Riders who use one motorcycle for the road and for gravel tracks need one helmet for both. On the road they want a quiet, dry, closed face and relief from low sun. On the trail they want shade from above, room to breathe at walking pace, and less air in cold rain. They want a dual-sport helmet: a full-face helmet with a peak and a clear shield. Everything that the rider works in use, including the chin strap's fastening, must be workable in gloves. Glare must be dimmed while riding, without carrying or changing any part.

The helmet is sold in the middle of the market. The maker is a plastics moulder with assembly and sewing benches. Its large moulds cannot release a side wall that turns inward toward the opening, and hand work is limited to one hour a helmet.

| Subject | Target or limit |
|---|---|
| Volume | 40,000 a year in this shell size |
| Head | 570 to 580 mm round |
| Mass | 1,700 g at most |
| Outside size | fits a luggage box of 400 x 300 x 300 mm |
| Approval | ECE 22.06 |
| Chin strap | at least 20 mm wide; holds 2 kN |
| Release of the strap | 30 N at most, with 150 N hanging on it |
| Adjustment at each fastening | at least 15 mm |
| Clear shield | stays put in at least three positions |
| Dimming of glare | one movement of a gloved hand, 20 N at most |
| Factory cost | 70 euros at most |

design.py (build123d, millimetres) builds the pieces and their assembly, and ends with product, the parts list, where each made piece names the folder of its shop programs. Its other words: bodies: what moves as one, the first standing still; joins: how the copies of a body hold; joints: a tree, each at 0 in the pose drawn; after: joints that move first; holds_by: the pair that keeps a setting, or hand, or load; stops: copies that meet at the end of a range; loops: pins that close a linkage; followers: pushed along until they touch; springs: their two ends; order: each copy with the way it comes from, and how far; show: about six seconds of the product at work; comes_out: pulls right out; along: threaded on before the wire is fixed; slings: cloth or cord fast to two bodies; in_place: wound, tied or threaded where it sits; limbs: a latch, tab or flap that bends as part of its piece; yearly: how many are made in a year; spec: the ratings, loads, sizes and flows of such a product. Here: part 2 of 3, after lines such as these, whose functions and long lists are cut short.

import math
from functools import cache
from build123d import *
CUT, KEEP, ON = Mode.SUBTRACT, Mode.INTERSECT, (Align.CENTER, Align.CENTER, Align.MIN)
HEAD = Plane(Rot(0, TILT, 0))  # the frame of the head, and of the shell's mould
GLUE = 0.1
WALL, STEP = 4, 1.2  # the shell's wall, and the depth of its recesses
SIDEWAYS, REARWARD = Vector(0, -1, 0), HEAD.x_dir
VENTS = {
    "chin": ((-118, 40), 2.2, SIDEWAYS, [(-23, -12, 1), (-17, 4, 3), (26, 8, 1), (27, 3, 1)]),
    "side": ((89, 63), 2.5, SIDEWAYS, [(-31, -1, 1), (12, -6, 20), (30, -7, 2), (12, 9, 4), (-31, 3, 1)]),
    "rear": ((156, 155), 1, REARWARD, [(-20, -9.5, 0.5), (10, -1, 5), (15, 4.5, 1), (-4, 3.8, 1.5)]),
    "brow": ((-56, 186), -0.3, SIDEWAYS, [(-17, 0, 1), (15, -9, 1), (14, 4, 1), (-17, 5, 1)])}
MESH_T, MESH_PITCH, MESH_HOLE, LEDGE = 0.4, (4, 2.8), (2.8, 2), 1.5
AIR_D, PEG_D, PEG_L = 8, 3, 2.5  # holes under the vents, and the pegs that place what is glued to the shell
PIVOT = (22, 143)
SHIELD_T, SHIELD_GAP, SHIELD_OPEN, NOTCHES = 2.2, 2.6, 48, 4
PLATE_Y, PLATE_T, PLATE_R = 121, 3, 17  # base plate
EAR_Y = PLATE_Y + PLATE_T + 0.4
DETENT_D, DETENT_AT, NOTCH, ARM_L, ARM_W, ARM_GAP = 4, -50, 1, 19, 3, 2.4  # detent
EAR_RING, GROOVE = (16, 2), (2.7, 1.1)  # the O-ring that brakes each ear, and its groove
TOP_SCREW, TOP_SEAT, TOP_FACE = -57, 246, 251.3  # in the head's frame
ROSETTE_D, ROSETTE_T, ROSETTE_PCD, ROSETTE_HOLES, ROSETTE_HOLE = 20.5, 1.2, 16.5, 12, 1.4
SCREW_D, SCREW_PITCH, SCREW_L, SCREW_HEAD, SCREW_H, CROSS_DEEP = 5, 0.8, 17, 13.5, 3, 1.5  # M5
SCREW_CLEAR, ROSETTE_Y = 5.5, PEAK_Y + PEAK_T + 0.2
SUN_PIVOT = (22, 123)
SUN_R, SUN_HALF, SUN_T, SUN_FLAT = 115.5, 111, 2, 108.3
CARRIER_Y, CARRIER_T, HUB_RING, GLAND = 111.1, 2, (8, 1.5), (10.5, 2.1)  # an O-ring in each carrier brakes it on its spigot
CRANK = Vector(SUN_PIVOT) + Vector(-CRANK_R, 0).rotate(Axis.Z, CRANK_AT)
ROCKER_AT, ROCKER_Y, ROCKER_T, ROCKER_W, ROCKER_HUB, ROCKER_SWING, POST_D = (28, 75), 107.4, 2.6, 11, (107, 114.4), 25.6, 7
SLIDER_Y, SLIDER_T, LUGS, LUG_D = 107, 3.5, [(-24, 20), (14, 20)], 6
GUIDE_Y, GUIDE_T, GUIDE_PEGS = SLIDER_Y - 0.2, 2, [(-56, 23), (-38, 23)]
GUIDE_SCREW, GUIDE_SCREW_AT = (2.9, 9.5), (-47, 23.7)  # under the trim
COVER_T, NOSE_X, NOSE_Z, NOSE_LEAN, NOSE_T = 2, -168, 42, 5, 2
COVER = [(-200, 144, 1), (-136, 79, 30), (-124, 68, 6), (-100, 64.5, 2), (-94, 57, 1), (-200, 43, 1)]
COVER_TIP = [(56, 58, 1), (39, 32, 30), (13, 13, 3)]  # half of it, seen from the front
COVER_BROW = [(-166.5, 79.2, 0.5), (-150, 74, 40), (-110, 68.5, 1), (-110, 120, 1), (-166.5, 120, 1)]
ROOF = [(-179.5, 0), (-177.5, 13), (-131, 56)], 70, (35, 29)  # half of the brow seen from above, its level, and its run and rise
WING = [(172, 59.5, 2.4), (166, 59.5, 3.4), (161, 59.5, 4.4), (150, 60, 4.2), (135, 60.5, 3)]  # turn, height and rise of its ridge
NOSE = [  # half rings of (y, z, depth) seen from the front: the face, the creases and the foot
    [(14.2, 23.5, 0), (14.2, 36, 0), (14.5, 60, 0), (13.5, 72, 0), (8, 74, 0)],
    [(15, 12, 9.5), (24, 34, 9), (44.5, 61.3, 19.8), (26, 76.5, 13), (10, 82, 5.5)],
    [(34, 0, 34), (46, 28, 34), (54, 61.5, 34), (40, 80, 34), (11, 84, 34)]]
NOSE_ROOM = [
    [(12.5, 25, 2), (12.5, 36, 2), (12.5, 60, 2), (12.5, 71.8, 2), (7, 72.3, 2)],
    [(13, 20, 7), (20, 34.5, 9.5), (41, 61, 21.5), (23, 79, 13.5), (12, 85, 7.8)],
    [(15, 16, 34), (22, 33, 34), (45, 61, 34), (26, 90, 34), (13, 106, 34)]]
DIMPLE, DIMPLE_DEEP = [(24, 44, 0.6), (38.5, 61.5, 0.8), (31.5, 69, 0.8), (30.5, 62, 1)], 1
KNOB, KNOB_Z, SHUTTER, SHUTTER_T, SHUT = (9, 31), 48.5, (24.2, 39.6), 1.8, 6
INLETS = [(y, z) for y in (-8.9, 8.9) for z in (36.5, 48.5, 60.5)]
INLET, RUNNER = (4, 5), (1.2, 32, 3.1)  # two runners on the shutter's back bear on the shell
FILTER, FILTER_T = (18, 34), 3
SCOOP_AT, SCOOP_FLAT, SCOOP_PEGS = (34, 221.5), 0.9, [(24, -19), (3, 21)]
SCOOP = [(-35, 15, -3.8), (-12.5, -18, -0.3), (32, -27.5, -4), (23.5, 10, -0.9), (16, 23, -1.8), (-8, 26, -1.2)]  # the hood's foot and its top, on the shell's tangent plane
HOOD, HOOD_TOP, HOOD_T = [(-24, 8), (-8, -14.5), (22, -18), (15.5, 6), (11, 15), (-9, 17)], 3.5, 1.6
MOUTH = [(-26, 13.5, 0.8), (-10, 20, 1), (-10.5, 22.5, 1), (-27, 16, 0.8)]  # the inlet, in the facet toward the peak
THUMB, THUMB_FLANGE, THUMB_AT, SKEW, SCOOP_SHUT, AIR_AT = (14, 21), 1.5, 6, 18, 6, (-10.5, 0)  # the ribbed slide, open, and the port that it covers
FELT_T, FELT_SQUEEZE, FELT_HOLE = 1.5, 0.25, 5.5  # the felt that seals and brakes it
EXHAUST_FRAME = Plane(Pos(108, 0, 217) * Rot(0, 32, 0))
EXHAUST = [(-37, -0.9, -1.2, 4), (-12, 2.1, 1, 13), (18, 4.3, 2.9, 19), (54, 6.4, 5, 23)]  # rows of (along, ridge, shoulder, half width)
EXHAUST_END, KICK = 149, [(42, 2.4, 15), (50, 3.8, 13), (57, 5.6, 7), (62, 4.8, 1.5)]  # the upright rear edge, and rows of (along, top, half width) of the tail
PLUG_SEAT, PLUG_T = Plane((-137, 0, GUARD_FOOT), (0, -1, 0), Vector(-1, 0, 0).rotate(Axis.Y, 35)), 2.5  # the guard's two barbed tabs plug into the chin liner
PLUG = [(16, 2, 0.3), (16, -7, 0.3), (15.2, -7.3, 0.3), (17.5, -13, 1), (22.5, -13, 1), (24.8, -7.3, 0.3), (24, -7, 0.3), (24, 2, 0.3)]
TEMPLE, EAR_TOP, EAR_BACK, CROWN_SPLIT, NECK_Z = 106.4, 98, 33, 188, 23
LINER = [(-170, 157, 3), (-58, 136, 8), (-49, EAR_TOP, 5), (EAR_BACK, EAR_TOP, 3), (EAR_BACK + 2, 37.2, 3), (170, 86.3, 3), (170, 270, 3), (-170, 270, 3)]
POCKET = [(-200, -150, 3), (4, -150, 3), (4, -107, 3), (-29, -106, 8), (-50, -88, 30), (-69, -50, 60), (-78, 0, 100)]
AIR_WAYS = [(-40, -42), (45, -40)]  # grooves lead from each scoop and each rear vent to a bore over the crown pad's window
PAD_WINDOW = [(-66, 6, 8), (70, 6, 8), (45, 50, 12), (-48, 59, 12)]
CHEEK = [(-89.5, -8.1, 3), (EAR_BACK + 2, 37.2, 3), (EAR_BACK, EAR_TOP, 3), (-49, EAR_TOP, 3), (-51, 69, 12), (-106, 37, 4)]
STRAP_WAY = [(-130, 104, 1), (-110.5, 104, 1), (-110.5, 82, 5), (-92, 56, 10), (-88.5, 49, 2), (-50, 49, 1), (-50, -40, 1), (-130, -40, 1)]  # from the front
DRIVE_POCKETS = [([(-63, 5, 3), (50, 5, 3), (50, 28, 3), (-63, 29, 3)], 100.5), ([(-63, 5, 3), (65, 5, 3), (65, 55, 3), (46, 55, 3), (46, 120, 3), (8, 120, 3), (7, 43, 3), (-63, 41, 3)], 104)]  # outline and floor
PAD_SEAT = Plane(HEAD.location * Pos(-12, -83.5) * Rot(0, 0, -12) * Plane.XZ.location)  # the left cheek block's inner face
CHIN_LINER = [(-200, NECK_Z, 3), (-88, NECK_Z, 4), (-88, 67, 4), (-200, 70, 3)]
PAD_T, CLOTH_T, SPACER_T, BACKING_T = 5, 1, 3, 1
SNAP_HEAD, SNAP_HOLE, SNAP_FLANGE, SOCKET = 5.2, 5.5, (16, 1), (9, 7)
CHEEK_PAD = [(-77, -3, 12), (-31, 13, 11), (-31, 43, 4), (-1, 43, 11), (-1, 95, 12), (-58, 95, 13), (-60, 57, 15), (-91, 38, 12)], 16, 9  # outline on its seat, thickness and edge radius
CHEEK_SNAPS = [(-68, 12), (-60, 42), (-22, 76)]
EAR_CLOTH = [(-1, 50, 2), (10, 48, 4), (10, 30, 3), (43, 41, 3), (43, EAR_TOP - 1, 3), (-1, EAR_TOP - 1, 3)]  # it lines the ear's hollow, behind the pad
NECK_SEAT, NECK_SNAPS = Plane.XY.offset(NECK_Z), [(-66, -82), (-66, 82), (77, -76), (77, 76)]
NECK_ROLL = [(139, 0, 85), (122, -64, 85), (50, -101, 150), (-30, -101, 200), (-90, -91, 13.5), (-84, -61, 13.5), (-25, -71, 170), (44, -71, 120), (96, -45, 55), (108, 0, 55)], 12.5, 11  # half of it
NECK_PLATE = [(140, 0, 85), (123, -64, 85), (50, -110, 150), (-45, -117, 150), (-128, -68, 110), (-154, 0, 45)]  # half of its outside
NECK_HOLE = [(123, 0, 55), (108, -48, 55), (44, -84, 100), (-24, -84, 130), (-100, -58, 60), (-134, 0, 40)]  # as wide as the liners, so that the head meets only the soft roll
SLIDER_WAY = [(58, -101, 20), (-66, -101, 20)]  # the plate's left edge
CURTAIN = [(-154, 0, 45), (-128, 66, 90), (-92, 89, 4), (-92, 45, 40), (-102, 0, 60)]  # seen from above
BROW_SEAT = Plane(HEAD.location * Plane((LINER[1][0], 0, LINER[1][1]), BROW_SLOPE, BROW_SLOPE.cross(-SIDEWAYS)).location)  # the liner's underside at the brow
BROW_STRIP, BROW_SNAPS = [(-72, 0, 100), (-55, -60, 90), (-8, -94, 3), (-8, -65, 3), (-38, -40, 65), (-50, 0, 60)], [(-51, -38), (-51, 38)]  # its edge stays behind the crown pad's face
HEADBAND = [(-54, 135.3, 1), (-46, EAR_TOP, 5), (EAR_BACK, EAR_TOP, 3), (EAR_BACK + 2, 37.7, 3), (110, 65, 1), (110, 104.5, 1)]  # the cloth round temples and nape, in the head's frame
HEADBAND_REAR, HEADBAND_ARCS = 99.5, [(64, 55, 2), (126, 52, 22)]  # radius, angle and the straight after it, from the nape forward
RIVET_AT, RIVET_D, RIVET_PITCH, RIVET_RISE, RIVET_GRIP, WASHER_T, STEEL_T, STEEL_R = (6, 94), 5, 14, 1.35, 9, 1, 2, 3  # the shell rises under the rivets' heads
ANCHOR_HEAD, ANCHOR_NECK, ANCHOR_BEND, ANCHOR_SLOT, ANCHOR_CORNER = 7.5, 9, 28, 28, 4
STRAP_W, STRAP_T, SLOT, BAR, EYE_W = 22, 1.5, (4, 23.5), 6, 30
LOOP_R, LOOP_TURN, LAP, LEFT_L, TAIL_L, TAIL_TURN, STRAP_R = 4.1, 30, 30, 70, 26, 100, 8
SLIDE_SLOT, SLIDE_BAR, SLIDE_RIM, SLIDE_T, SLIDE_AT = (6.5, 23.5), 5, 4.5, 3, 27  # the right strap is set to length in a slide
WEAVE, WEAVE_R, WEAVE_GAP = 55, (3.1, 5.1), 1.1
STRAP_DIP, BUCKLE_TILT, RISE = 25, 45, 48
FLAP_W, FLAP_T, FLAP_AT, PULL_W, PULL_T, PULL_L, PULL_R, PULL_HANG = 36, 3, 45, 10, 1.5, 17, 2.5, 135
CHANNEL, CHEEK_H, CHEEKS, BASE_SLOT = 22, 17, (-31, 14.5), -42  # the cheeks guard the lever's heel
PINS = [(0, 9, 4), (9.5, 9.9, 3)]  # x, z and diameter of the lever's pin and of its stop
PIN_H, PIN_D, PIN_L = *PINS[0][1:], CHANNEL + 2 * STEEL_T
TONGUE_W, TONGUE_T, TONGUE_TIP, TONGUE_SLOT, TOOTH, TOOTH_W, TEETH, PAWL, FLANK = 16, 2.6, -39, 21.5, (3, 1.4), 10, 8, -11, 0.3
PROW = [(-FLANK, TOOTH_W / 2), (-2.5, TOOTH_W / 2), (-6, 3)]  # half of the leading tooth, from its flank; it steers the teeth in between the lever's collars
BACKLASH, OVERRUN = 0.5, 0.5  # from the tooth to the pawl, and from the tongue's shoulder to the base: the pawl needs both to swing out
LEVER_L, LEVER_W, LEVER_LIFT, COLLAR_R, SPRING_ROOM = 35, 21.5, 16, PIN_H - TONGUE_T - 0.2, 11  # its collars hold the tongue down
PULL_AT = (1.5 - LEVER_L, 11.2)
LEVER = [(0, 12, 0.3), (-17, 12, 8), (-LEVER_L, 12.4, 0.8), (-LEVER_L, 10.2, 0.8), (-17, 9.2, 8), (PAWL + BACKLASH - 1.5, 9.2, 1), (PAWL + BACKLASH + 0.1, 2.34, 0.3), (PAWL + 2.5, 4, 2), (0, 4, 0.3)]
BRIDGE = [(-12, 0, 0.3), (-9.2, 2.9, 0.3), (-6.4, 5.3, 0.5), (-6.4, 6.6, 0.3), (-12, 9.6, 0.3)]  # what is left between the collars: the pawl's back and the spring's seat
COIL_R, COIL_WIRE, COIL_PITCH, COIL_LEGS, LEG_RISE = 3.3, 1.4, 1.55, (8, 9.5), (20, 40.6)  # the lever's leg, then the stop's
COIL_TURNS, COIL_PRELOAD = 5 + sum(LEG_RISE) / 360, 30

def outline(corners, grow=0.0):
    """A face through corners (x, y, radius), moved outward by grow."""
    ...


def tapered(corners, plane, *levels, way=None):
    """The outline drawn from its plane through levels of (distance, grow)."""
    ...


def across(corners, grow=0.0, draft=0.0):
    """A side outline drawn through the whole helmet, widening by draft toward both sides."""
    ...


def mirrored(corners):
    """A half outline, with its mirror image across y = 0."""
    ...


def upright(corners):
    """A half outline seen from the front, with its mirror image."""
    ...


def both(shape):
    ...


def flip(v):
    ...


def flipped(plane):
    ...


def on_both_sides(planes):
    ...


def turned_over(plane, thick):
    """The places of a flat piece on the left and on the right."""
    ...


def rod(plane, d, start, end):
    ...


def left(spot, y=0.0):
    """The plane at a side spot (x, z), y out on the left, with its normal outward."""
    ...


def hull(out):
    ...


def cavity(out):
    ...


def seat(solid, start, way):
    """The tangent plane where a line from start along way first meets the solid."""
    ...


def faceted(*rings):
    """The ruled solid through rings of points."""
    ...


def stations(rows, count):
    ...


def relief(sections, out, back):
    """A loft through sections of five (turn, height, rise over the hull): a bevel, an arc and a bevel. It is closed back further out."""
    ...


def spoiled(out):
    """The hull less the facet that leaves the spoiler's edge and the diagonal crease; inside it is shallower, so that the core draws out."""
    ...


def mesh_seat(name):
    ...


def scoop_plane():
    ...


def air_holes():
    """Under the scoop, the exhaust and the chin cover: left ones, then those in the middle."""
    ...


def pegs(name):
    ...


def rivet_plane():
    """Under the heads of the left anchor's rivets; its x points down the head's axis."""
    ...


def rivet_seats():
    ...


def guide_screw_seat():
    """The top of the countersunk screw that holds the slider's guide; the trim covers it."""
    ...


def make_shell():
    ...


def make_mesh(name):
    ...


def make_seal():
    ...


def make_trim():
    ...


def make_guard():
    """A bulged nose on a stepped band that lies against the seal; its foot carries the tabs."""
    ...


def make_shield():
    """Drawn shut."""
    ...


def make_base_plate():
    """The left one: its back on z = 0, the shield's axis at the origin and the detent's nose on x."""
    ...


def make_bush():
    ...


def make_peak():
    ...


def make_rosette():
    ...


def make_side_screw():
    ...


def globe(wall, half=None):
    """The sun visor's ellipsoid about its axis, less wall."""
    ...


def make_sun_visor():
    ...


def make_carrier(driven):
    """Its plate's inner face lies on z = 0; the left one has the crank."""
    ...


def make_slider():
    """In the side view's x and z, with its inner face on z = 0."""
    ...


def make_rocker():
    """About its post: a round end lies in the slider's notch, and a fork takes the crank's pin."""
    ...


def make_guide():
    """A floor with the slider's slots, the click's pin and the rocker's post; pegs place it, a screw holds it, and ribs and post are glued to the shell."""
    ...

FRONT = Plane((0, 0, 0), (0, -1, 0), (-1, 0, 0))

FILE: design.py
NOSE_FACE = Plane(Pos(NOSE_X, 0, NOSE_Z) * Rot(0, NOSE_LEAN, 0) * Pos(0, 0, -NOSE_Z) * FRONT.location)


def nose(rings, sunk=0.0):
    return NOSE_FACE * faceted(*([(side * y, z, -deep - sunk) for side in (1, -1) for y, z, deep in ring[::side]] for ring in rings))


def cover_outline():
    return across(COVER) + tapered(upright(COVER_TIP), NOSE_FACE, (20, 0.5), (-45, -0.5))

def cover_outside():
    half, level, (run, rise) = ROOF
    roof = Solid.extrude(Face(Wire.make_polygon([(x, y, level) for x, y in half + [(x, -y) for x, y in half[:0:-1]]])), (run, 0, rise))
    wing = relief([[(t, z - 9, 1), (t, z, high), (t, z + 5, high / 2 + 0.7), (t, z + 10, 1), (t, z + 12, 0.3)] for t, z, high in stations(WING, 12)], 0, -12)
    with BuildPart() as outside:
        add([hull(COVER_T), nose(NOSE), *both(wing)])
        add((hull(COVER_T + 1.3) + roof) & across(COVER_BROW))
        add([dimple - nose(NOSE, DIMPLE_DEEP) for dimple in both(tapered(DIMPLE, NOSE_FACE, (0, 0.4), (-25, -0.4)))], mode=CUT)
    return outside.part


def cover_room():
    with BuildPart() as room:
        add([hull(GLUE), nose(NOSE_ROOM)])
        with BuildSketch(NOSE_FACE):
            with Locations((0, KNOB_Z + SHUT / 2)):
                RectangleRounded(KNOB[0] + 0.4, KNOB[1] + SHUT + 0.1, 1)
            with Locations(INLETS):
                RectangleRounded(*INLET, 0.8)
        extrude(amount=NOSE_T + 1, both=True)
        add(pegs("cover"), mode=CUT)
    return room.part


def make_cover():
    with BuildPart() as cover:
        add(cover_outside() & cover_outline())
        add(cover_room(), mode=CUT)
    return cover.part


def make_shutter():
    """Open; the plate's front lies on z = 0."""
    high = NOSE_T + 2.2
    with BuildPart() as shutter:
        with BuildSketch():
            with Locations((0, KNOB_Z - 3)):
                RectangleRounded(*SHUTTER, 2)
            with Locations(INLETS):
                RectangleRounded(*INLET, 0.8, mode=CUT)
        extrude(amount=-SHUTTER_T)
        with BuildSketch(), Locations((0, KNOB_Z)):
            RectangleRounded(*KNOB, 1)
        extrude(amount=high, taper=1)
        with BuildSketch(Plane.XY.offset(high)), Locations((0, KNOB_Z + 7.5)), GridLocations(0, 5.5, 1, 3):
            Rectangle(KNOB[0] - 1, 3.4)
        extrude(amount=1.6, taper=30)
        with BuildSketch(Plane.XY.offset(high)), Locations((0, KNOB_Z - 8.5)):
            Rectangle(KNOB[0] - 1, 12)
        extrude(amount=1.2, taper=10)
        with BuildSketch(Plane.XY.offset(-SHUTTER_T)), Locations((0, KNOB_Z - 3)), GridLocations(SHUTTER[0] - RUNNER[0], 0, 2, 1):
            Rectangle(*RUNNER[:2])
        extrude(amount=-RUNNER[2], taper=1)
        with BuildSketch(Plane.XY.offset(-SHUTTER_T)), Locations((0, KNOB_Z)):
            RectangleRounded(KNOB[0] - 4, KNOB[1] - 4, 1)
        extrude(amount=high, taper=1, mode=CUT)
    return shutter.part


def make_filter():
    with BuildPart() as foam:
        with BuildSketch():
            RectangleRounded(*FILTER, 3)
        extrude(amount=FILTER_T)
    return foam.part


def skewed(length, width, x=0.0, r=1, skew=SKEW):
    """A parallelogram that leans as the scoop's ribs do."""
    return [(x + a * length / 2 - b * width / 2 * math.tan(math.radians(skew)), b * width / 2, r) for a, b in ((-1, -1), (1, -1), (1, 1), (-1, 1))]


WINDOW = skewed(THUMB[0] + SCOOP_SHUT, THUMB[1], THUMB_AT - SCOOP_SHUT / 2)


def hood(wall):
    foot, top = ([(x * (1 - inset), y * (1 - inset), z - wall) for x, y, z in ring] for ring, inset in ((SCOOP, wall / 20), ([(x, y, HOOD_TOP) for x, y in HOOD], wall / 50)))
    return scoop_plane() * faceted([(x * 1.03, y * 1.03, -16 - wall) for x, y, _ in foot], foot, top)


def scoop_room():
    with BuildPart() as room:
        add([hull(GLUE), hood(HOOD_T), tapered(MOUTH, scoop_plane(), (-8, 0.2), (5, -0.1)), tapered(WINDOW, scoop_plane(), (0, 0.1), (5, 0.06))])
        add(pegs("scoop"), mode=CUT)
    return room.part


def make_scoop():
    with BuildPart() as scoop:
        add(hood(0))
        add(scoop_room(), mode=CUT)
    return scoop.part


def make_scoop_slide():
    """The left one, open; its flanges run under the scoop's hood, and its tongue closes the window and, pushed forward, the port."""
    felt, ceiling = FELT_T - FELT_SQUEEZE - SCOOP_FLAT, HOOD_TOP - HOOD_T - 0.05
    with BuildPart() as slide:
        add(tapered(skewed(THUMB[0], THUMB[1] + 2 * THUMB_FLANGE, THUMB_AT), Plane.XY, (felt, -0.5), (felt + 0.5, 0), (ceiling, -0.05)))
        add(tapered(skewed(2 * SCOOP_SHUT, THUMB[1] + 0.6, THUMB_AT - THUMB[0] / 2 - 0.5, 2), Plane.XY, (felt, -0.5), (felt + 0.5, 0), (ceiling, -0.05)))
        add(tapered(skewed(*THUMB, THUMB_AT), Plane.XY, (felt + 0.5, -0.02), (HOOD_TOP + 0.1, -0.08)))
        add([tapered(skewed(2.6, THUMB[1] - 1, THUMB_AT + x, 0.6), Plane.XY, (HOOD_TOP, 0), (HOOD_TOP + 1, -0.6)) for x in (-5, 0, 5)])
    return slide.part


FELT = skewed(THUMB[0] + 2 * SCOOP_SHUT + 3.5, THUMB[1] - 6, THUMB_AT - SCOOP_SHUT - 1.75, 3)


def make_felt():
    with BuildPart() as felt:
        with BuildSketch():
            add(outline(FELT))
            with Locations(AIR_AT):
                Circle(FELT_HOLE / 2, mode=CUT)
        extrude(amount=FELT_T, dir=(0, 0, 1))
    return felt.part

def exhaust_body(wall):
    rows = [(x + 3 * wall, ridge - wall, top - wall, half - wall * 0.8) for x, ridge, top, half in EXHAUST]
    wires = [Wire.make_polygon([(x, 0, ridge), (x, half, top), (x, half + 7, top - 24), (x, -half - 7, top - 24), (x, -half, top)]) for x, ridge, top, half in rows]
    return EXHAUST_FRAME * Solid.make_loft(wires)


def exhaust_tail(top, bottom):
    """The tail that kicks out between the outlets, from top to bottom under its upper face."""
    return EXHAUST_FRAME * faceted(*([(x, side * half, z - down) for side, down in ((-1, top), (1, top), (1, bottom), (-1, bottom))] for x, z, half in KICK))


def exhaust_web():
    """It props the tail, between the two outlets."""
    return EXHAUST_FRAME * Solid.make_loft([Plane.XY.offset(z) * outline(skewed(length, thick, x, 0.3, 0)).outer_wire() for z, x, length, thick in ((3.5, 55, 9, 1.6), (-10, 52.5, 2.5, 1.2))])


def exhaust_outside():
    return exhaust_body(0).split(Plane.YZ.offset(EXHAUST_END), Keep.BOTTOM) + exhaust_tail(0, 2.2) + exhaust_web()


def exhaust_room():
    return hull(GLUE) + (exhaust_body(2) - exhaust_tail(-4, 2.2) - exhaust_web()) - pegs("exhaust")


def make_exhaust():
    with BuildPart() as exhaust:
        add(exhaust_outside())
        add(exhaust_room(), mode=CUT)
    return exhaust.part


# ---- Liners and pads

FOAM = -WALL - GLUE


def snap_seats(plane, spots):
    return [Plane(plane.location * Pos(spot)) for spot in spots]


def socket_holes(plane, spots):
    return [Solid.make_cone(d / 2 + GLUE + deep / 2, d / 2 + GLUE, 2 * deep, place.offset(-deep)) for place in snap_seats(plane, spots) for d, deep in (SNAP_FLANGE, SOCKET)]


def air_groove(inlet, bore):
    floor = Plane((inlet + bore) / 2 - HEAD.z_dir * 5, bore - inlet, (bore - inlet).cross(HEAD.z_dir).cross(bore - inlet))
    return tapered(skewed((bore - inlet).length + 10, AIR_D + 2, r=4, skew=0), floor, (0, 0), (40, 1), way=HEAD.z_dir)


@cache
def liner_outside():
    """What fills the shell, less the sun visor's pocket and the air holes."""
    pocket = tapered(mirrored(POCKET), HEAD, (60, 0), (260, 1.8))
    inlets = air_holes()[0].offset(-WALL).origin, mesh_seat("rear").origin - REARWARD * WALL
    bores = [seat(hull(FOAM), HEAD.from_local_coords((*spot, 300)), -HEAD.z_dir).origin for spot in AIR_WAYS]
    with BuildPart() as outside:
        add(spoiled(FOAM))
        add(pocket - (globe(SUN_T + 1.6, TEMPLE + 1) & rod(left(SUN_PIVOT), 300, -TEMPLE, TEMPLE)), mode=CUT)
        add([groove for inlet, bore in zip(inlets, bores) for groove in both(air_groove(inlet, bore))], mode=CUT)
        add([hole for top in (*bores, air_holes()[1].origin) for hole in both(rod(Plane(top, z_dir=HEAD.z_dir), AIR_D + 1, -60, 10))], mode=CUT)
        add(both(rod(Plane(mesh_seat("side").origin, z_dir=SIDEWAYS), AIR_D, -65, 5)), mode=CUT)
    return outside.part


def liner_room():
    return cavity(0) + socket_holes(NECK_SEAT, NECK_SNAPS[2:]) + socket_holes(BROW_SEAT, BROW_SNAPS)


def make_liner(keep):
    with BuildPart() as liner:
        add(liner_outside() & HEAD * across(LINER))
        add(liner_room(), mode=CUT)
        split(bisect_by=HEAD.offset(CROWN_SPLIT), keep=keep)
    return liner.part


def cheek_outside(hand):
    """The left block's outside, with the way for anchor and strap; for hand 1 also with room for the sun visor's drive."""
    with BuildPart() as outside:
        add(hull(FOAM) & HEAD * tapered(CHEEK, Plane.XZ, (40, 0.7), (140, -0.5)))
        add(HEAD * tapered(STRAP_WAY, Plane.YZ.offset(STRAP_U), (-EYE_W / 2 - 1.5, 0), (EYE_W / 2 + 1.5, 0)), mode=CUT)
        add(socket_holes(NECK_SEAT, NECK_SNAPS[:1]), mode=CUT)
        if hand > 0:
            add([tapered(corners, Plane.XZ, (floor, 0), (140, 1)) for corners, floor in DRIVE_POCKETS], mode=CUT)
    return outside.part


def cheek_room():
    return PAD_SEAT.location * Pos(-200, -200, -200) * Solid.make_box(400, 400, 200) + socket_holes(PAD_SEAT, CHEEK_SNAPS)


def make_cheek(hand):
    with BuildPart() as cheek:
        add(cheek_outside(hand))
        add(cheek_room(), mode=CUT)
    return cheek.part if hand > 0 else cheek.part.mirror(Plane.XZ)


def chin_liner_outside():
    """With holes behind the chin cover, slots that lead from the chin meshes into the cavity, and pockets for the guard's tabs."""
    y, z = mesh_seat("chin").origin.Y, mesh_seat("chin").origin.Z
    slot = tapered([(y - 40, z - 4, 3), (y + 32, z - 4, 3), (y + 32, z + 4, 3), (y - 40, z + 4, 3)], Plane.YZ, (-170, 1), (-60, -1))
    pocket = tapered(PLUG, PLUG_SEAT.offset(-PLUG_T), (0, 0), (25, 0.5), way=FRONT.z_dir)
    return hull(FOAM) - [*both(slot), *both(pocket), *(rod(Plane(p.origin, z_dir=(1, 0, 0)), AIR_D + 1, -20, 60) for p in air_holes()[2:])]


def make_chin_liner():
    with BuildPart() as liner:
        add(chin_liner_outside() & across(CHIN_LINER))
        add(cavity(0), mode=CUT)
    return liner.part


def crown_pad_outside():
    return cavity(-GLUE) - both(tapered(PAD_WINDOW, HEAD, (140, -0.5), (220, 1)))


def make_crown_pad():
    with BuildPart() as pad:
        add(crown_pad_outside() & HEAD * across(LINER))
        add(cavity(-PAD_T), mode=CUT)
    return pad.part


def head_form(inset):
    """The head's shape inside the crown pad, standing on the brow's plane."""
    return BROW_SEAT.location.inverse() * cavity(-PAD_T - inset)


def make_crown_cover():
    """Open mesh, which lets the air through."""
    with BuildPart() as cover:
        add(head_form(0))
        add(head_form(CLOTH_T), mode=CUT)
        split(bisect_by=Plane.XY)
    return cover.part


def headband_path():
    """The middle of the cloth, from the nape round the right side."""
    with BuildLine() as path:
        at, way = Vector(HEADBAND_REAR, 0), Vector(0, 1)
        for radius, angle, straight in HEADBAND_ARCS:
            arc = JernArc(at, way, radius, angle)
            at, way = Line(arc @ 1, arc @ 1 + (arc % 1) * straight) @ 1, arc % 1
    return path.wire()


def make_headband():
    with BuildPart() as band:
        with BuildSketch(Plane.XZ), Locations((HEADBAND_REAR, 0)):
            Rectangle(CLOTH_T, 300)
        sweep(path=headband_path())
        mirror(about=Plane.XZ)
        add(across(HEADBAND), mode=KEEP)
    return band.part


def cushion(corners, thick, edge, inset):
    """A pad's shape on its stiffener, less inset."""
    with BuildPart() as pad:
        extrude(outline(corners, -inset), thick - inset, dir=(0, 0, 1))
        fillet(pad.edges().group_by(Axis.Z)[-1], edge - inset)
    return pad.part


def make_pad(shape, snaps):
    with BuildPart() as pad:
        add(cushion(*shape, CLOTH_T))
        with Locations(snaps):
            Cylinder(SNAP_FLANGE[0] / 2 + 0.2, 2 * SNAP_FLANGE[1], mode=CUT)
    return pad.part


def make_pad_cover(shape):
    """Its seam allowance is left off."""
    with BuildPart() as cover:
        add(cushion(*shape, 0))
        add(cushion(*shape, CLOTH_T), mode=CUT)
    return cover.part


def make_stiffener(corners, snaps, hole=None):
    with BuildPart() as stiffener:
        with BuildSketch():
            add(outline(corners))
            if hole:
                add(outline(hole), mode=CUT)
            with Locations(snaps):
                Circle(SNAP_HOLE / 2, mode=CUT)
        extrude(amount=BACKING_T, dir=(0, 0, 1))
    return stiffener.part


ROLL = mirrored(NECK_ROLL[0]), *NECK_ROLL[1:]
PLATE_EDGE = NECK_PLATE[:2] + SLIDER_WAY + mirrored(NECK_PLATE)[4:]


def make_panel(corners):
    """Flat spacer fabric; its bound edge is left off."""
    with BuildPart() as panel:
        extrude(outline(corners), SPACER_T, dir=(0, 0, 1))
    return panel.part


# ---- Strap and buckle

def ribbon(moves, thick, width):
    """A strip along x, with its underside on z = 0: moves of (straight, angle, middle radius), turning up for a positive angle."""
    with BuildLine() as middle:
        at, way = Vector(0, thick / 2), Vector(1, 0)
        for straight, angle, radius in moves:
            last = Line(at, at + way * straight)
            if angle:
                last = JernArc(last @ 1, way, radius, angle)
            at, way = last @ 1, last % 1
    with BuildPart() as strip:
        with BuildSketch(Plane.YZ), Locations((0, thick / 2)):
            Rectangle(width, thick)
        sweep(path=Plane.XZ * middle.wire())
    return strip.part


ANCHOR_LEG = Pos(ANCHOR_NECK, 0, STEEL_T + STEEL_R) * Rot(0, -ANCHOR_BEND, 0) * Pos(0, 0, -STEEL_T / 2 - STEEL_R)  # the middle of the sheet, past the bend
ANCHOR_END = ANCHOR_SLOT + SLOT[0] / 2 + BAR
LOOP_IN = (SLOT[0] + BAR) / 2  # from a slot's middle to the middle of its bar


def make_anchor():
    with BuildPart() as anchor:
        with Locations((-ANCHOR_HEAD, 0, 0)):
            add(ribbon([(ANCHOR_HEAD + ANCHOR_NECK, ANCHOR_BEND, STEEL_R + STEEL_T / 2), (ANCHOR_END, 0, 0)], STEEL_T, EYE_W))
        corners = anchor.edges().filter_by(lambda edge: abs(edge.length - STEEL_T) < 0.01).sort_by(Axis.X)
        fillet(corners[:2] + corners[-2:], ANCHOR_CORNER)
        with GridLocations(0, RIVET_PITCH, 1, 2):
            Hole(RIVET_D / 2 + 0.1, 10)
        with BuildSketch(Plane(ANCHOR_LEG)), Locations((ANCHOR_SLOT, 0)):
            RectangleRounded(*SLOT, 1)
        extrude(amount=STEEL_T, both=True, mode=CUT)
    return anchor.part


def anchor_plane():
    return rivet_plane().offset(STEEL_T - RIVET_GRIP).reverse()


EYE = (HEAD.location.inverse() * anchor_plane().location * ANCHOR_LEG * Pos(ANCHOR_SLOT + LOOP_IN, 0, 0)).position  # the left anchor's bar, in the head's frame
STRAP_U, BASE_BAR, TONGUE_BAR, LAYER = EYE.X, Vector(BASE_SLOT - LOOP_IN, 0, -STEEL_T / 2), Vector(TONGUE_SLOT + LOOP_IN, 0, TONGUE_T / 2), STRAP_T + GLUE
DIP = Plane(EYE, Vector(0, 1, 0).rotate(Axis.X, -STRAP_DIP), Vector(0, 0, 1).rotate(Axis.X, -STRAP_DIP)).offset(-LOOP_R)  # the left strap's middle, as it leaves the anchor
TUCKED = Pos(DIP.from_local_coords((LEFT_L, 0, -LOOP_R))) * Rot(BUCKLE_TILT, 0, 0) * Plane((0, 0, 0), (0, 1, 0), (0, 0, -1)).location * Pos(-BASE_BAR)  # the buckle, in the head's frame


def loop(radius, layer):
    """A loop round a bar: the slant that closes it, and how far from the bar it is shut."""
    close = math.radians(LOOP_TURN)
    slant = (2 * radius * math.cos(close) - layer) / math.sin(close)
    return slant, 2 * radius * math.sin(close) + slant * math.cos(close)


SLANT, SHUT_AT = loop(LOOP_R, LAYER)
ANCHOR_LOOP = [(LAP, -LOOP_TURN, LOOP_R), (SLANT, 180 + LOOP_TURN, LOOP_R)]
LEFT_STRAP = [*ANCHOR_LOOP, (LEFT_L, -180 - LOOP_TURN, LOOP_R), (SLANT, LOOP_TURN, LOOP_R), (LAP, 0, 0)]
STRAP_END = Plane(DIP.location * Pos(SHUT_AT + LAP, 0, LAYER + STRAP_T / 2) * Rot(0, 180, 0))  # where the lap at the left anchor begins
CLIMB = Plane(flip((TUCKED * Pos(TONGUE_BAR)).position), Vector(0, 1, 0).rotate(Axis.X, RISE), Vector(0, 0, 1).rotate(Axis.X, RISE)).offset(LOOP_R)  # the right strap at the tongue, mirrored


def weave(lead, way):
    """The moves of one layer through the slide, and half their run; way is 1 toward the buckle and -1 back."""
    turn, (foot, top) = math.radians(WEAVE), WEAVE_R
    slope = (SLIDE_T + LAYER + STRAP_T + WEAVE_GAP - (foot + top) * (1 - math.cos(turn))) / math.sin(turn)
    run, shift = (foot + top) * math.sin(turn) + slope * math.cos(turn), way * LAYER / 2
    return [(lead - run, -way * WEAVE, foot + shift), (slope, 2 * way * WEAVE, top - shift), (slope, -way * WEAVE, foot + shift)], run


def right_strap():
    """From its anchor through the slide, round the tongue's bar, and back through the slide to a free tail."""
    way, up, rest = DIP.x_dir, CLIMB.x_dir, CLIMB.offset(STRAP_R).origin - DIP.offset(STRAP_R).origin
    drop, reach = rest.cross(up).X / way.cross(up).X, way.cross(rest).X / way.cross(up).X
    (out, run), (back, _) = weave(reach - SLIDE_AT, 1), weave(SLIDE_AT - SHUT_AT, -1)
    return [*ANCHOR_LOOP, (drop, STRAP_DIP + RISE, STRAP_R), *out, (SLIDE_AT - run, -180 - LOOP_TURN, LOOP_R), (SLANT, LOOP_TURN, LOOP_R), *back, (5, TAIL_TURN, STRAP_R), (TAIL_L, 0, 0)]


def make_strap(moves):
    return ribbon(moves, STRAP_T, STRAP_W)


SLIDE = (SLIDE_BAR + 2 * (SLIDE_SLOT[0] + SLIDE_RIM), SLIDE_SLOT[1] + 2 * SLIDE_RIM)


def make_strap_slide():
    with BuildPart() as slide:
        with BuildSketch():
            RectangleRounded(*SLIDE, 3)
            with GridLocations(SLIDE_BAR + SLIDE_SLOT[0], 0, 2, 1):
                RectangleRounded(*SLIDE_SLOT, 1, mode=CUT)
        extrude(amount=SLIDE_T)
    return slide.part


FLAP = [(19, STRAP_DIP + BUCKLE_TILT, 1.5 * FLAP_T), (85, 0, 0)]  # it lies between buckle and throat
PULL = [(PULL_L, LOOP_TURN, PULL_R), (loop(PULL_R, PULL_T + GLUE)[0], -180 - LOOP_TURN, PULL_R), (PULL_L + loop(PULL_R, PULL_T + GLUE)[1], 0, 0)]


def make_flap():
    return ribbon(FLAP, FLAP_T, FLAP_W)


def make_pull_tab():
    return ribbon(PULL, PULL_T, PULL_W)


FLOOR_W = CHANNEL - 2 * STEEL_R
BASE_EYE = [(CHEEKS[0] - 3.5, -FLOOR_W / 2, 1.5), (CHEEKS[0] - 6, -EYE_W / 2, 3), (BASE_SLOT - SLOT[0] / 2 - BAR, -EYE_W / 2, 3)]


def make_buckle_base():
    with BuildPart() as base:
        with BuildSketch(Plane.YZ.offset(CHEEKS[0])):
            with Locations((0, -STEEL_T)):
                RectangleRounded(CHANNEL + 2 * STEEL_T, 40, STEEL_R + STEEL_T, align=(Align.CENTER, Align.MIN))
            RectangleRounded(CHANNEL, 40, STEEL_R, align=(Align.CENTER, Align.MIN), mode=CUT)
        extrude(amount=CHEEKS[1] - CHEEKS[0])
        with BuildSketch(Plane.XZ):
            with Locations((sum(CHEEKS) / 2, CHEEK_H)):
                RectangleRounded(CHEEKS[1] - CHEEKS[0], 40, 3, align=(Align.CENTER, Align.MAX))
            for x, z, d in PINS:
                with Locations((x, z)):
                    Circle(d / 2 + 0.05, mode=CUT)
        extrude(amount=EYE_W, both=True, mode=KEEP)
        with BuildSketch():
            add(outline(mirrored([(0, -FLOOR_W / 2, 0.5), *BASE_EYE])))
            with Locations((BASE_SLOT, 0)):
                RectangleRounded(*SLOT, 1, mode=CUT)
        extrude(amount=STEEL_T, dir=(0, 0, -1))
    return base.part


def make_tongue():
    """Its tip is tapered both ways, to find the buckle."""
    eye = [(TONGUE_TIP, TONGUE_W / 4, 2), (TONGUE_TIP + 6, TONGUE_W / 2, 4), (CHEEKS[1] + OVERRUN, TONGUE_W / 2, 0.5), (CHEEKS[1] + OVERRUN, EYE_W / 2, 2), (TONGUE_SLOT + SLOT[0] / 2 + BAR, EYE_W / 2, 3)]
    with BuildPart() as tongue:
        with BuildSketch():
            add(outline(mirrored(eye)))
            with Locations((TONGUE_SLOT, 0)):
                RectangleRounded(*SLOT, 1, mode=CUT)
        extrude(amount=TONGUE_T, dir=(0, 0, 1))
        with BuildSketch(Plane.XZ), Locations((TONGUE_TIP, 0)):
            Polygon((-1, -1), (6, -1), (6, 0), (-1, 2), align=None)
        extrude(amount=TONGUE_W, both=True, mode=CUT)
        with BuildSketch(Plane.XZ), Locations([(PAWL - k * TOOTH[0], TONGUE_T) for k in range(TEETH)]):
            Polygon((0, 0), (-FLANK, TOOTH[1]), (-FLANK - 0.4, TOOTH[1]), (0.9 - TOOTH[0], 0), align=None)
        extrude(amount=TOOTH_W / 2, both=True)
        with BuildSketch(Plane.XY.offset(TONGUE_T)), Locations((PAWL - (TEETH - 1) * TOOTH[0], 0)):
            Polygon(*PROW, *((x, -y) for x, y in PROW[::-1]), align=None)
        extrude(amount=TOOTH[1])
    return tongue.part


def between_collars():
    return tapered(skewed(60, SPRING_ROOM, r=0.5, skew=0), Plane.YZ, (-9.4, -0.3), (40, 1.4))


def pull_slot():
    return tapered(skewed(2.4, PULL_W + 1, PULL_AT[0] + 2.7, 0.6, 0), Plane((0, 0, 0), (1, 0, 0), (0, 1, 0)), (8, -0.1), (40, 1))


def lever_body():
    """Its pin's axis is z; x runs along the tongue and y away from it. Pull on the tongue draws the pawl deeper in."""
    x, z, d = PINS[1]
    heel = math.degrees(math.atan2(z - PIN_H, x) + math.asin(d / 2 / math.hypot(x, z - PIN_H))) + LEVER_LIFT
    drafted = (-TONGUE_W / 2, -0.14), (0, 0), (TONGUE_W / 2, -0.14)
    with BuildPart() as lever:
        add(tapered(LEVER, Plane.XY, *drafted))
        with BuildSketch(), Locations((0, PIN_H)):
            Circle(COLLAR_R + 0.1)
        extrude(amount=LEVER_W / 2, both=True, taper=0.9)
        add(tapered([(0, 0, 0.3), (x + 1.5, 0, 0.6), (x + 1.5, 2.2, 0.6), (0, 3.6, 0.3)], Plane(Pos(0, PIN_H) * Rot(0, 0, heel)), *drafted))
        add([between_collars() - tapered(BRIDGE, Plane.XY, (-20, 0), (20, 0)), pull_slot()], mode=CUT)
    return lever.part


def make_lever():
    with BuildPart() as lever:
        add(lever_body())
        with Locations((0, PIN_H)):
            Cylinder(PIN_D / 2 + 0.1, LEVER_W, mode=CUT)
    return lever.part


def coil_end(end):
    """Where a leg leaves the coil, with its normal along the leg: end 0 is the lever's, 1 the stop's."""
    turn = 360 * COIL_TURNS * end
    return Plane(Vector(COIL_R, 0, COIL_TURNS * COIL_PITCH * end).rotate(Axis.Z, turn), z_dir=Vector(0, 2 * end - 1, 0).rotate(Axis.Z, turn))


def make_buckle_spring():
    """Round z, with its coils drawn as a ring; one leg presses on the lever, the other on the stop pin. Lifting the lever winds it up."""
    with BuildPart() as spring:
        add(make_ring(2 * COIL_R - COIL_WIRE - 0.02, 2 * COIL_R + COIL_WIRE + 0.02, -COIL_WIRE / 2 - 0.01, COIL_TURNS * COIL_PITCH + COIL_WIRE / 2 + 0.01))
        add([rod(coil_end(end), COIL_WIRE, 0, COIL_LEGS[end]) for end in (0, 1)])
    return spring.part


# ---- Standard parts

def turned(*profile):
    with BuildPart() as part:
        with BuildSketch(Plane.XZ):
            Polygon(*profile, align=None)
        revolve()
    return part.part


def make_ring(bore, d, z0, z1):
    return turned((bore / 2, z0), (d / 2, z0), (d / 2, z1), (bore / 2, z1))

def make_tapping_screw(d, length):
    return turned((0, -length), (0.1 * d, -length), (d / 2, 0.8 * d - length), (d / 2, 0), (0.95 * d, 0), (0.95 * d, 0.48 * d), (0.63 * d, 0.83 * d), (0, 0.83 * d))

def make_guide_screw():
    d, length = GUIDE_SCREW
    return turned((0, -length), (0.1 * d, -length), (d / 2, 0.8 * d - length), (d / 2, -d / 2), (0.95 * d, -0.05 * d), (0, -0.05 * d))


def make_top_screw():
    return turned((0, -10), (2, -10), (2, -2.48), (4.48, 0), (0, 0)) - Pos(0, 0, -1.8) * extrude(RegularPolygon(1.25, 6, major_radius=False), 2)


def make_rivet(d, grip):
    """Semi-tubular, with an oval head; its hollow end is rolled over."""
    head = [(0.9 * d, 0.075 * d), (0.65 * d, 0.19 * d), (0.35 * d, 0.27 * d), (0, 0.3 * d)]
    roll = [(0, 0.2 * d - grip), (0.35 * d, 0.05 * d - grip), (0.38 * d, -0.1 * d - grip), (0.55 * d, -0.2 * d - grip), (0.72 * d, -0.12 * d - grip), (0.75 * d, -grip)]
    return turned((d / 2, 0), (0.9 * d, 0), *head, *roll, (d / 2, -grip))


def make_snap_stud():
    """Its flange lies behind the backing plate, whose face is z = 0."""
    r, (d, t) = SNAP_HEAD / 2, SNAP_FLANGE
    return turned((0, -BACKING_T - t), (d / 2, -BACKING_T - t), (d / 2, -BACKING_T), (r + 0.1, -BACKING_T), (r + 0.1, 0), (r - 0.45, 0), (r - 0.45, 1.5), (r, 2.1), (r, 3), (r - 1, 4.4), (0, 4.4))


def make_snap_socket():
    r, (d, t) = SNAP_HEAD / 2, SNAP_FLANGE
    return turned((r + 0.3, 0), (d / 2, 0), (d / 2, t), (SOCKET[0] / 2, t), (SOCKET[0] / 2, SOCKET[1]), (r + 0.3, SOCKET[1]), (r + 0.3, 2.45), (r - 0.35, 1.6), (r - 0.35, 0.9))


def make_o_ring(bore, cord):
    return Torus((bore + cord) / 2, cord / 2)


# ---- Assembly

def sides(spot, y):
    """The places on the left and on the right whose z points away from the middle if y is positive."""
    return [left(spot, y).location, Plane((spot[0], y, spot[1]), (-1, 0, 0), -SIDEWAYS).location]


def inward(spot, y):
    return [place * Rot(180, 0, 0) for place in sides(spot, y)]


def at(spot, y=0.0):
    return [spot[0], y, spot[1]]


def made(folder, material, finish, **more):
    return {"folder": folder, "material": material, "finish": finish, **more}


def rivet(d, grip):
    return {"bought": f"semi-tubular rivet {d} x {grip + math.ceil(0.6 * d)}, oval head, steel, grips {grip}", "material": "zinc steel", "finish": "zinc steel", "set": True}


def put(names, way, travel=None):
    """A step that comes from one way, or along a list of moves."""
    step = {"put": [name if name[-1].isdigit() or name[0] == "@" else name + "-1" for name in names.split(", ")]}
    return {**step, "path": [list(move) for move in way]} if travel is None else {**step, "from": list(way), "travel": travel}


def group(name, *steps):
    return {"group": name, "steps": list(steps)}


def on_sides(name, travel, sense=1):
    return [put(f"{name}-1", SIDEWAYS * sense, travel), put(f"{name}-2", SIDEWAYS * -sense, travel)]


BUCKLE = HEAD.location * TUCKED
LEVER_PLACE = BUCKLE * Plane.XZ.location
COIL_PLACE = LEVER_PLACE * Pos(0, PIN_H, -COIL_TURNS * COIL_PITCH / 2) * Rot(0, 0, -90 - LEG_RISE[0])
PULL_PLACE = BUCKLE * Pos(PULL_AT[0], 0, PULL_AT[1]) * Rot(0, PULL_HANG, 0) * Pos(-PULL[2][0], 0, PULL_T / 2 + GLUE - PULL_R)
SLIDE_PLACE = HEAD.location * flipped(CLIMB).location * Pos(-SLIDE_AT, 0, -LAYER - STRAP_T / 2 - SLIDE_T)
SCOOPS = on_both_sides([scoop_plane()])
CARRIERS = on_both_sides([left(SUN_PIVOT, CARRIER_Y)])
SNAP_PLACES = [plane.location for plane in on_both_sides(snap_seats(PAD_SEAT, CHEEK_SNAPS)) + snap_seats(NECK_SEAT, NECK_SNAPS) + snap_seats(BROW_SEAT, BROW_SNAPS)]
CHEEK_PLACES = [plane.offset(-BACKING_T).location * Rot(180, 0, 0) for plane in on_both_sides([PAD_SEAT])]
ROLL_PLACE = NECK_SEAT.offset(-BACKING_T).location * Rot(180, 0, 0)
RIVETS = on_both_sides(rivet_seats())
UP, BACK, LEFT = HEAD.z_dir, Vector(1, 0, 0), SIDEWAYS
FORK = Vector(at(tuple(CRANK))) - Vector(at(ROCKER_AT))
IN_LINE = Plane(BUCKLE)
TONGUE_OUT = CHEEKS[1] - TONGUE_TIP + 2
PLATES = [place * Rot(0, 0, hand * DETENT_AT) for place, hand in zip(sides(PIVOT, PLATE_Y), (1, -1))]
BLACK, YELLOW, FOAM_GREY, PADDING = "#1c1c1e plastic", "#dcec0a paint", "#26262a foam", "black fabric"
in_buckle = lambda x, y, z: list((BUCKLE * Pos(x, y, z)).position)
leg_tip = lambda end: list((COIL_PLACE * coil_end(end).offset(COIL_LEGS[end]).location).position)
copies = lambda name, *numbers: ", ".join(f"{name}-{k}" for k in numbers)

if __name__ == "__main__":
    plate, scoop, thumb, anchor = make_base_plate(), make_scoop(), make_scoop_slide(), make_anchor()
    cheek_pad, cheek_cover = make_pad(CHEEK_PAD, CHEEK_SNAPS), make_pad_cover(CHEEK_PAD)
    assembly = Compound(children=[
        Pos() * make_shell(),  # Shell-1
        Pos() * make_seal(),  # Eye-port seal-1
        Pos() * make_trim(),  # Bottom trim-1
        Pos() * make_guard(),  # Breath guard-1
        *[place * make_mesh("chin") for place in turned_over(mesh_seat("chin"), MESH_T)],  # Chin mesh
        *[place * make_mesh("side") for place in turned_over(mesh_seat("side"), MESH_T)],  # Side mesh
        *[place * make_mesh("rear") for place in turned_over(mesh_seat("rear"), MESH_T)],  # Rear mesh
        *[place * make_mesh("brow") for place in turned_over(mesh_seat("brow"), MESH_T)],  # Brow mesh
        Pos() * make_cover(),  # Chin cover-1
        NOSE_FACE.offset(-NOSE_T).location * make_shutter(),  # Chin shutter-1
        NOSE_FACE.offset(0.5 - NOSE_T - SHUTTER_T - FILTER_T).location * Pos(0, KNOB_Z) * make_filter(),  # Chin filter-1
        Pos() * scoop,  # Left scoop-1
        scoop.mirror(Plane.XZ),  # Right scoop-1
        SCOOPS[0].location * thumb,  # Left scoop slide-1
        SCOOPS[1].location * thumb.mirror(Plane.XZ),  # Right scoop slide-1
        *[place * make_felt() for place in turned_over(SCOOPS[0].offset(-SCOOP_FLAT), FELT_T)],  # Scoop felt
        Pos() * make_exhaust(),  # Exhaust-1
        Pos(at(PIVOT)) * Rot(0, SHIELD_OPEN, 0) * Pos(at(PIVOT)).inverse() * make_shield(),  # Shield-1
        PLATES[0] * plate,  # Left base plate-1
        PLATES[1] * plate.mirror(Plane.YZ),  # Right base plate-1
        *[place * make_o_ring(*EAR_RING) for place in sides(PIVOT, (EAR_Y + PLATE_Y + PLATE_T - GROOVE[1]) / 2)],  # Ear ring
        *[place * make_bush() for place in sides(PIVOT, PLATE_Y + PLATE_T)],  # Shield bush
        Pos() * make_peak(),  # Peak-1
        *[place * make_rosette() for place in sides(PIVOT, ROSETTE_Y)],  # Rosette
        *[place * Rot(0, 0, 20) * make_side_screw() for place in sides(PIVOT, ROSETTE_Y + ROSETTE_T)],  # Side screw
        *[place * make_ring(5, 6, -6, 0) for place in sides(PIVOT, PLATE_Y)],  # Side insert
        HEAD.location * Pos(TOP_SCREW, 0, TOP_SEAT) * make_ring(4, 5, -4, 0),  # Top insert-1
        HEAD.location * Pos(TOP_SCREW, 0, TOP_FACE - 0.05) * make_top_screw(),  # Top screw-1
        Pos() * make_sun_visor(),  # Sun visor-1
        CARRIERS[0].location * make_carrier(True),  # Left carrier-1
        CARRIERS[1].location * make_carrier(False),  # Right carrier-1
        *[plane.offset(CARRIER_T + GLAND[1] / 2).location * make_o_ring(*HUB_RING) for plane in CARRIERS],  # Hub ring
        Pos() * make_guide(),  # Slider guide-1
        guide_screw_seat().location * make_guide_screw(),  # Guide screw-1
        left((0, 0), SLIDER_Y).location * make_slider(),  # Slider-1
        *[inward(spot, GUIDE_Y - GUIDE_T - 0.2)[0] * make_ring(3.2, 9, 0, 0.8) for spot in LUGS],  # Slider washer
        *[inward(spot, GUIDE_Y - GUIDE_T - 1)[0] * make_tapping_screw(2.9, 6.5) for spot in LUGS],  # Slider screw
        left(ROCKER_AT, ROCKER_Y).location * make_rocker(),  # Rocker-1
        Pos() * make_liner(Keep.TOP),  # Crown liner-1
        Pos() * make_liner(Keep.BOTTOM),  # Main liner-1
        Pos() * make_chin_liner(),  # Chin liner-1
        Pos() * make_cheek(1),  # Left cheek block-1
        Pos() * make_cheek(-1),  # Right cheek block-1
        *[place * make_snap_socket() for place in SNAP_PLACES],  # Snap socket
        *[place * make_snap_stud() for place in SNAP_PLACES],  # Snap stud
        *[place * make_stiffener(CHEEK_PAD[0], CHEEK_SNAPS) for place in turned_over(PAD_SEAT.offset(-BACKING_T), BACKING_T)],  # Pad backing
        CHEEK_PLACES[0] * cheek_pad.mirror(Plane.XZ),  # Left cheek pad-1
        CHEEK_PLACES[1] * cheek_pad,  # Right cheek pad-1
        CHEEK_PLACES[0] * cheek_cover.mirror(Plane.XZ),  # Left cheek cover-1
        CHEEK_PLACES[1] * cheek_cover,  # Right cheek cover-1
        *[place * make_panel(EAR_CLOTH) for place in turned_over(PAD_SEAT.offset(-SPACER_T), SPACER_T)],  # Ear cloth
        Pos() * make_crown_pad(),  # Crown pad-1
        BROW_SEAT.location * make_crown_cover(),  # Crown cover-1
        HEAD.location * make_headband(),  # Headband-1
        BROW_SEAT.offset(-BACKING_T).location * make_stiffener(mirrored(BROW_STRIP), BROW_SNAPS),  # Brow strip-1
        NECK_SEAT.offset(-BACKING_T).location * make_stiffener(PLATE_EDGE, NECK_SNAPS, mirrored(NECK_HOLE)),  # Neck plate-1
        ROLL_PLACE * make_pad(ROLL, NECK_SNAPS),  # Neck roll-1
        ROLL_PLACE * make_pad_cover(ROLL),  # Neck roll cover-1
        NECK_SEAT.offset(-BACKING_T - SPACER_T).location * make_panel(mirrored(CURTAIN)),  # Chin curtain-1
        *[plane.location * anchor for plane in on_both_sides([anchor_plane()])],  # Strap anchor
        *[plane.offset(STEEL_T - RIVET_GRIP).location * make_ring(5.3, 10, 0, WASHER_T) for plane in RIVETS],  # Anchor washer
        *[plane.location * make_rivet(RIVET_D, RIVET_GRIP) for plane in RIVETS],  # Strap rivet
        HEAD.location * STRAP_END.location * make_strap(LEFT_STRAP),  # Left strap-1
        HEAD.location * flipped(STRAP_END).location * make_strap(right_strap()),  # Right strap-1
        SLIDE_PLACE * make_strap_slide(),  # Strap slide-1
        HEAD.location * DIP.location * Pos(FLAP_AT, 0, STRAP_T / 2) * make_flap(),  # Throat flap-1
        PULL_PLACE * make_pull_tab(),  # Pull tab-1
        BUCKLE * make_buckle_base(),  # Buckle base-1
        LEVER_PLACE * make_lever(),  # Buckle lever-1
        COIL_PLACE * make_buckle_spring(),  # Buckle spring-1
        LEVER_PLACE * Pos(*PINS[0][:2], PIN_L / 2) * make_rivet(PINS[0][2], PIN_L),  # Lever pin-1
        LEVER_PLACE * Pos(*PINS[1][:2], PIN_L / 2) * make_rivet(PINS[1][2], PIN_L),  # Stop pin-1
        BUCKLE * make_tongue(),  # Tongue-1
    ])

HANDS = [("Left", 1, LEFT, PAD_SEAT.z_dir, (1, 2, 3)), ("Right", 2, -LEFT, flip(PAD_SEAT.z_dir), (4, 5, 6))]  # name, copy, outward, square to the pad, its snaps
SOCKETS = {"Left cheek block-1": (1, 2, 3, 7), "Right cheek block-1": (4, 5, 6, 8), "Main liner-1": (9, 10, 11, 12)}
DOWN, OFF_BROW = -NECK_SEAT.z_dir, -BROW_SEAT.z_dir

product = {
    "name": "Dual-sport helmet",
    "yearly": 40000,
    "pieces": {
        "Shell": made("shell", "PC", YELLOW),
        "Eye-port seal": made("seal", "rubber EPDM", "black rubber"),
        "Bottom trim": made("trim", "rubber EPDM", "black rubber"),
        "Breath guard": made("guard", "rubber EPDM", "black rubber"),
        **{f"{name.title()} mesh": made(f"{name}_mesh", "aluminium 5052-H32", "aluminium") for name in VENTS},
        "Chin cover": made("chin_cover", "ASA", BLACK),
        "Chin shutter": made("shutter", "ASA", BLACK),
        "Chin filter": made("filter", "foam", FOAM_GREY),
        "Left scoop": made("left_scoop", "ASA", BLACK),
        "Right scoop": made("right_scoop", "ASA", BLACK),
        "Left scoop slide": made("left_scoop_slide", "ASA", BLACK),
        "Right scoop slide": made("right_scoop_slide", "ASA", BLACK),
        "Scoop felt": made("felt", "felt", PADDING),
        "Exhaust": made("exhaust", "ASA", BLACK),
        "Shield": made("shield", "PC", "clear"),
        "Left base plate": made("left_plate", "acetal (POM)", BLACK),
        "Right base plate": made("right_plate", "acetal (POM)", BLACK),
        "Shield bush": made("bush", "acetal (POM)", BLACK),
        "Peak": made("peak", "ABS", YELLOW),
        "Rosette": made("rosette", "aluminium 5052-H32", "aluminium"),
        "Side screw": made("side_screw", "cold-heading steel C10C", "nickel", threads=[{"male": True, "d": SCREW_D, "pitch": SCREW_PITCH, "from": [0, 0, -1.5], "to": [0, 0, -SCREW_L]}]),  # its locking patch is left off
        "Side insert": {"bought": "INSERT M5x6"},
        "Top insert": {"bought": "INSERT M4x4"},
        "Top screw": {"bought": "ISO10642 M4x10"},  # its locking patch is left off
        "Sun visor": made("sun_visor", "PC", "#24242a tinted translucent plastic"),
        "Left carrier": made("left_carrier", "acetal (POM)", BLACK),
        "Right carrier": made("right_carrier", "acetal (POM)", BLACK),
        "Ear ring": {"bought": "ORING 16x2"},
        "Hub ring": {"bought": "ORING 8x1.5"},
        "Slider guide": made("guide", "ABS", BLACK),
        "Guide screw": {"bought": "countersunk tapping screw ISO 7050, 2.9 x 9.5, zinc steel", "material": "zinc steel", "finish": "blackened steel",
                        "threads": [{"male": True, "d": GUIDE_SCREW[0], "pitch": -1.1, "from": [0, 0, -GUIDE_SCREW[0] / 2], "to": [0, 0, -GUIDE_SCREW[1]]}]},
        "Slider": made("slider", "PA6", "#e0141e plastic"),
        "Rocker": made("rocker", "acetal (POM)", BLACK),
        "Slider washer": {"bought": "large or penny washer ISO7093 M3, 9 x 0.8, zinc steel", "material": "zinc steel", "finish": "zinc steel"},
        "Slider screw": {"bought": "TAPPING 2.9x6.5"},
        "Crown liner": made("crown_liner", "foam", FOAM_GREY),
        "Main liner": made("main_liner", "foam", FOAM_GREY),
        "Chin liner": made("chin_liner", "foam", FOAM_GREY),
        "Left cheek block": made("left_cheek", "foam", FOAM_GREY),
        "Right cheek block": made("right_cheek", "foam", FOAM_GREY),
        "Left cheek pad": made("left_pad", "foam", FOAM_GREY),
        "Right cheek pad": made("right_pad", "foam", FOAM_GREY),
        "Left cheek cover": made("left_cover", "fabric", PADDING),
        "Right cheek cover": made("right_cover", "fabric", PADDING),
        "Ear cloth": made("ear_cloth", "fabric", PADDING),
        "Pad backing": made("backing", "PET", BLACK, flexible=True),
        **{f"Snap {half}": {"bought": f"nylon lining snap, {SNAP_HEAD} ball, {half}", "material": "PA6", "finish": BLACK} for half in ("stud", "socket")},
        "Crown pad": made("crown_pad", "foam", FOAM_GREY),
        "Crown cover": made("crown_cover", "fabric", PADDING),
        "Headband": made("headband", "fabric", PADDING),
        "Brow strip": made("brow_strip", "PET", BLACK, flexible=True),  # it is bowed to pass the cheek blocks
        "Neck plate": made("neck_plate", "PET", BLACK),
        "Neck roll": made("neck_roll", "foam", FOAM_GREY),
        "Neck roll cover": made("roll_cover", "fabric", PADDING),
        "Chin curtain": made("curtain", "fabric", PADDING),
        "Strap anchor": made("anchor", "steel C45", "zinc steel"),
        "Anchor washer": {"bought": "ISO7089 M5"},
        "Strap rivet": rivet(RIVET_D, RIVET_GRIP),
        "Left strap": made("left_strap", "fabric", PADDING),
        "Right strap": made("right_strap", "fabric", PADDING),
        "Strap slide": made("strap_slide", "steel C45", "zinc steel"),
        "Throat flap": made("flap", "fabric", PADDING),
        "Pull tab": made("pull_tab", "fabric", "red fabric"),
        "Buckle base": made("buckle_base", "steel C45", "zinc steel"),
        "Buckle lever": made("lever", "zinc", "black paint"),
        "Buckle spring": made("buckle_spring", "stainless spring steel 301", "stainless steel"),

        **{name: rivet(d, PIN_L) for name, (_, _, d) in zip(("Lever pin", "Stop pin"), PINS)},
        "Tongue": made("tongue", "stainless steel 420", "stainless steel")},

    "bodies": {"helmet": [], "shield": ["Shield-1"], "sun visor": ["Sun visor-1", "Left carrier-1", "Right carrier-1"], "rocker": ["Rocker-1"],
               "slider": ["Slider-1", "Slider washer-1", "Slider washer-2", "Slider screw-1", "Slider screw-2"], "shutter": ["Chin shutter-1"],
               "left vent": ["Left scoop slide-1"], "right vent": ["Right scoop slide-1"], "lever": ["Buckle lever-1", "Pull tab-1"], "tongue": ["Tongue-1"]},
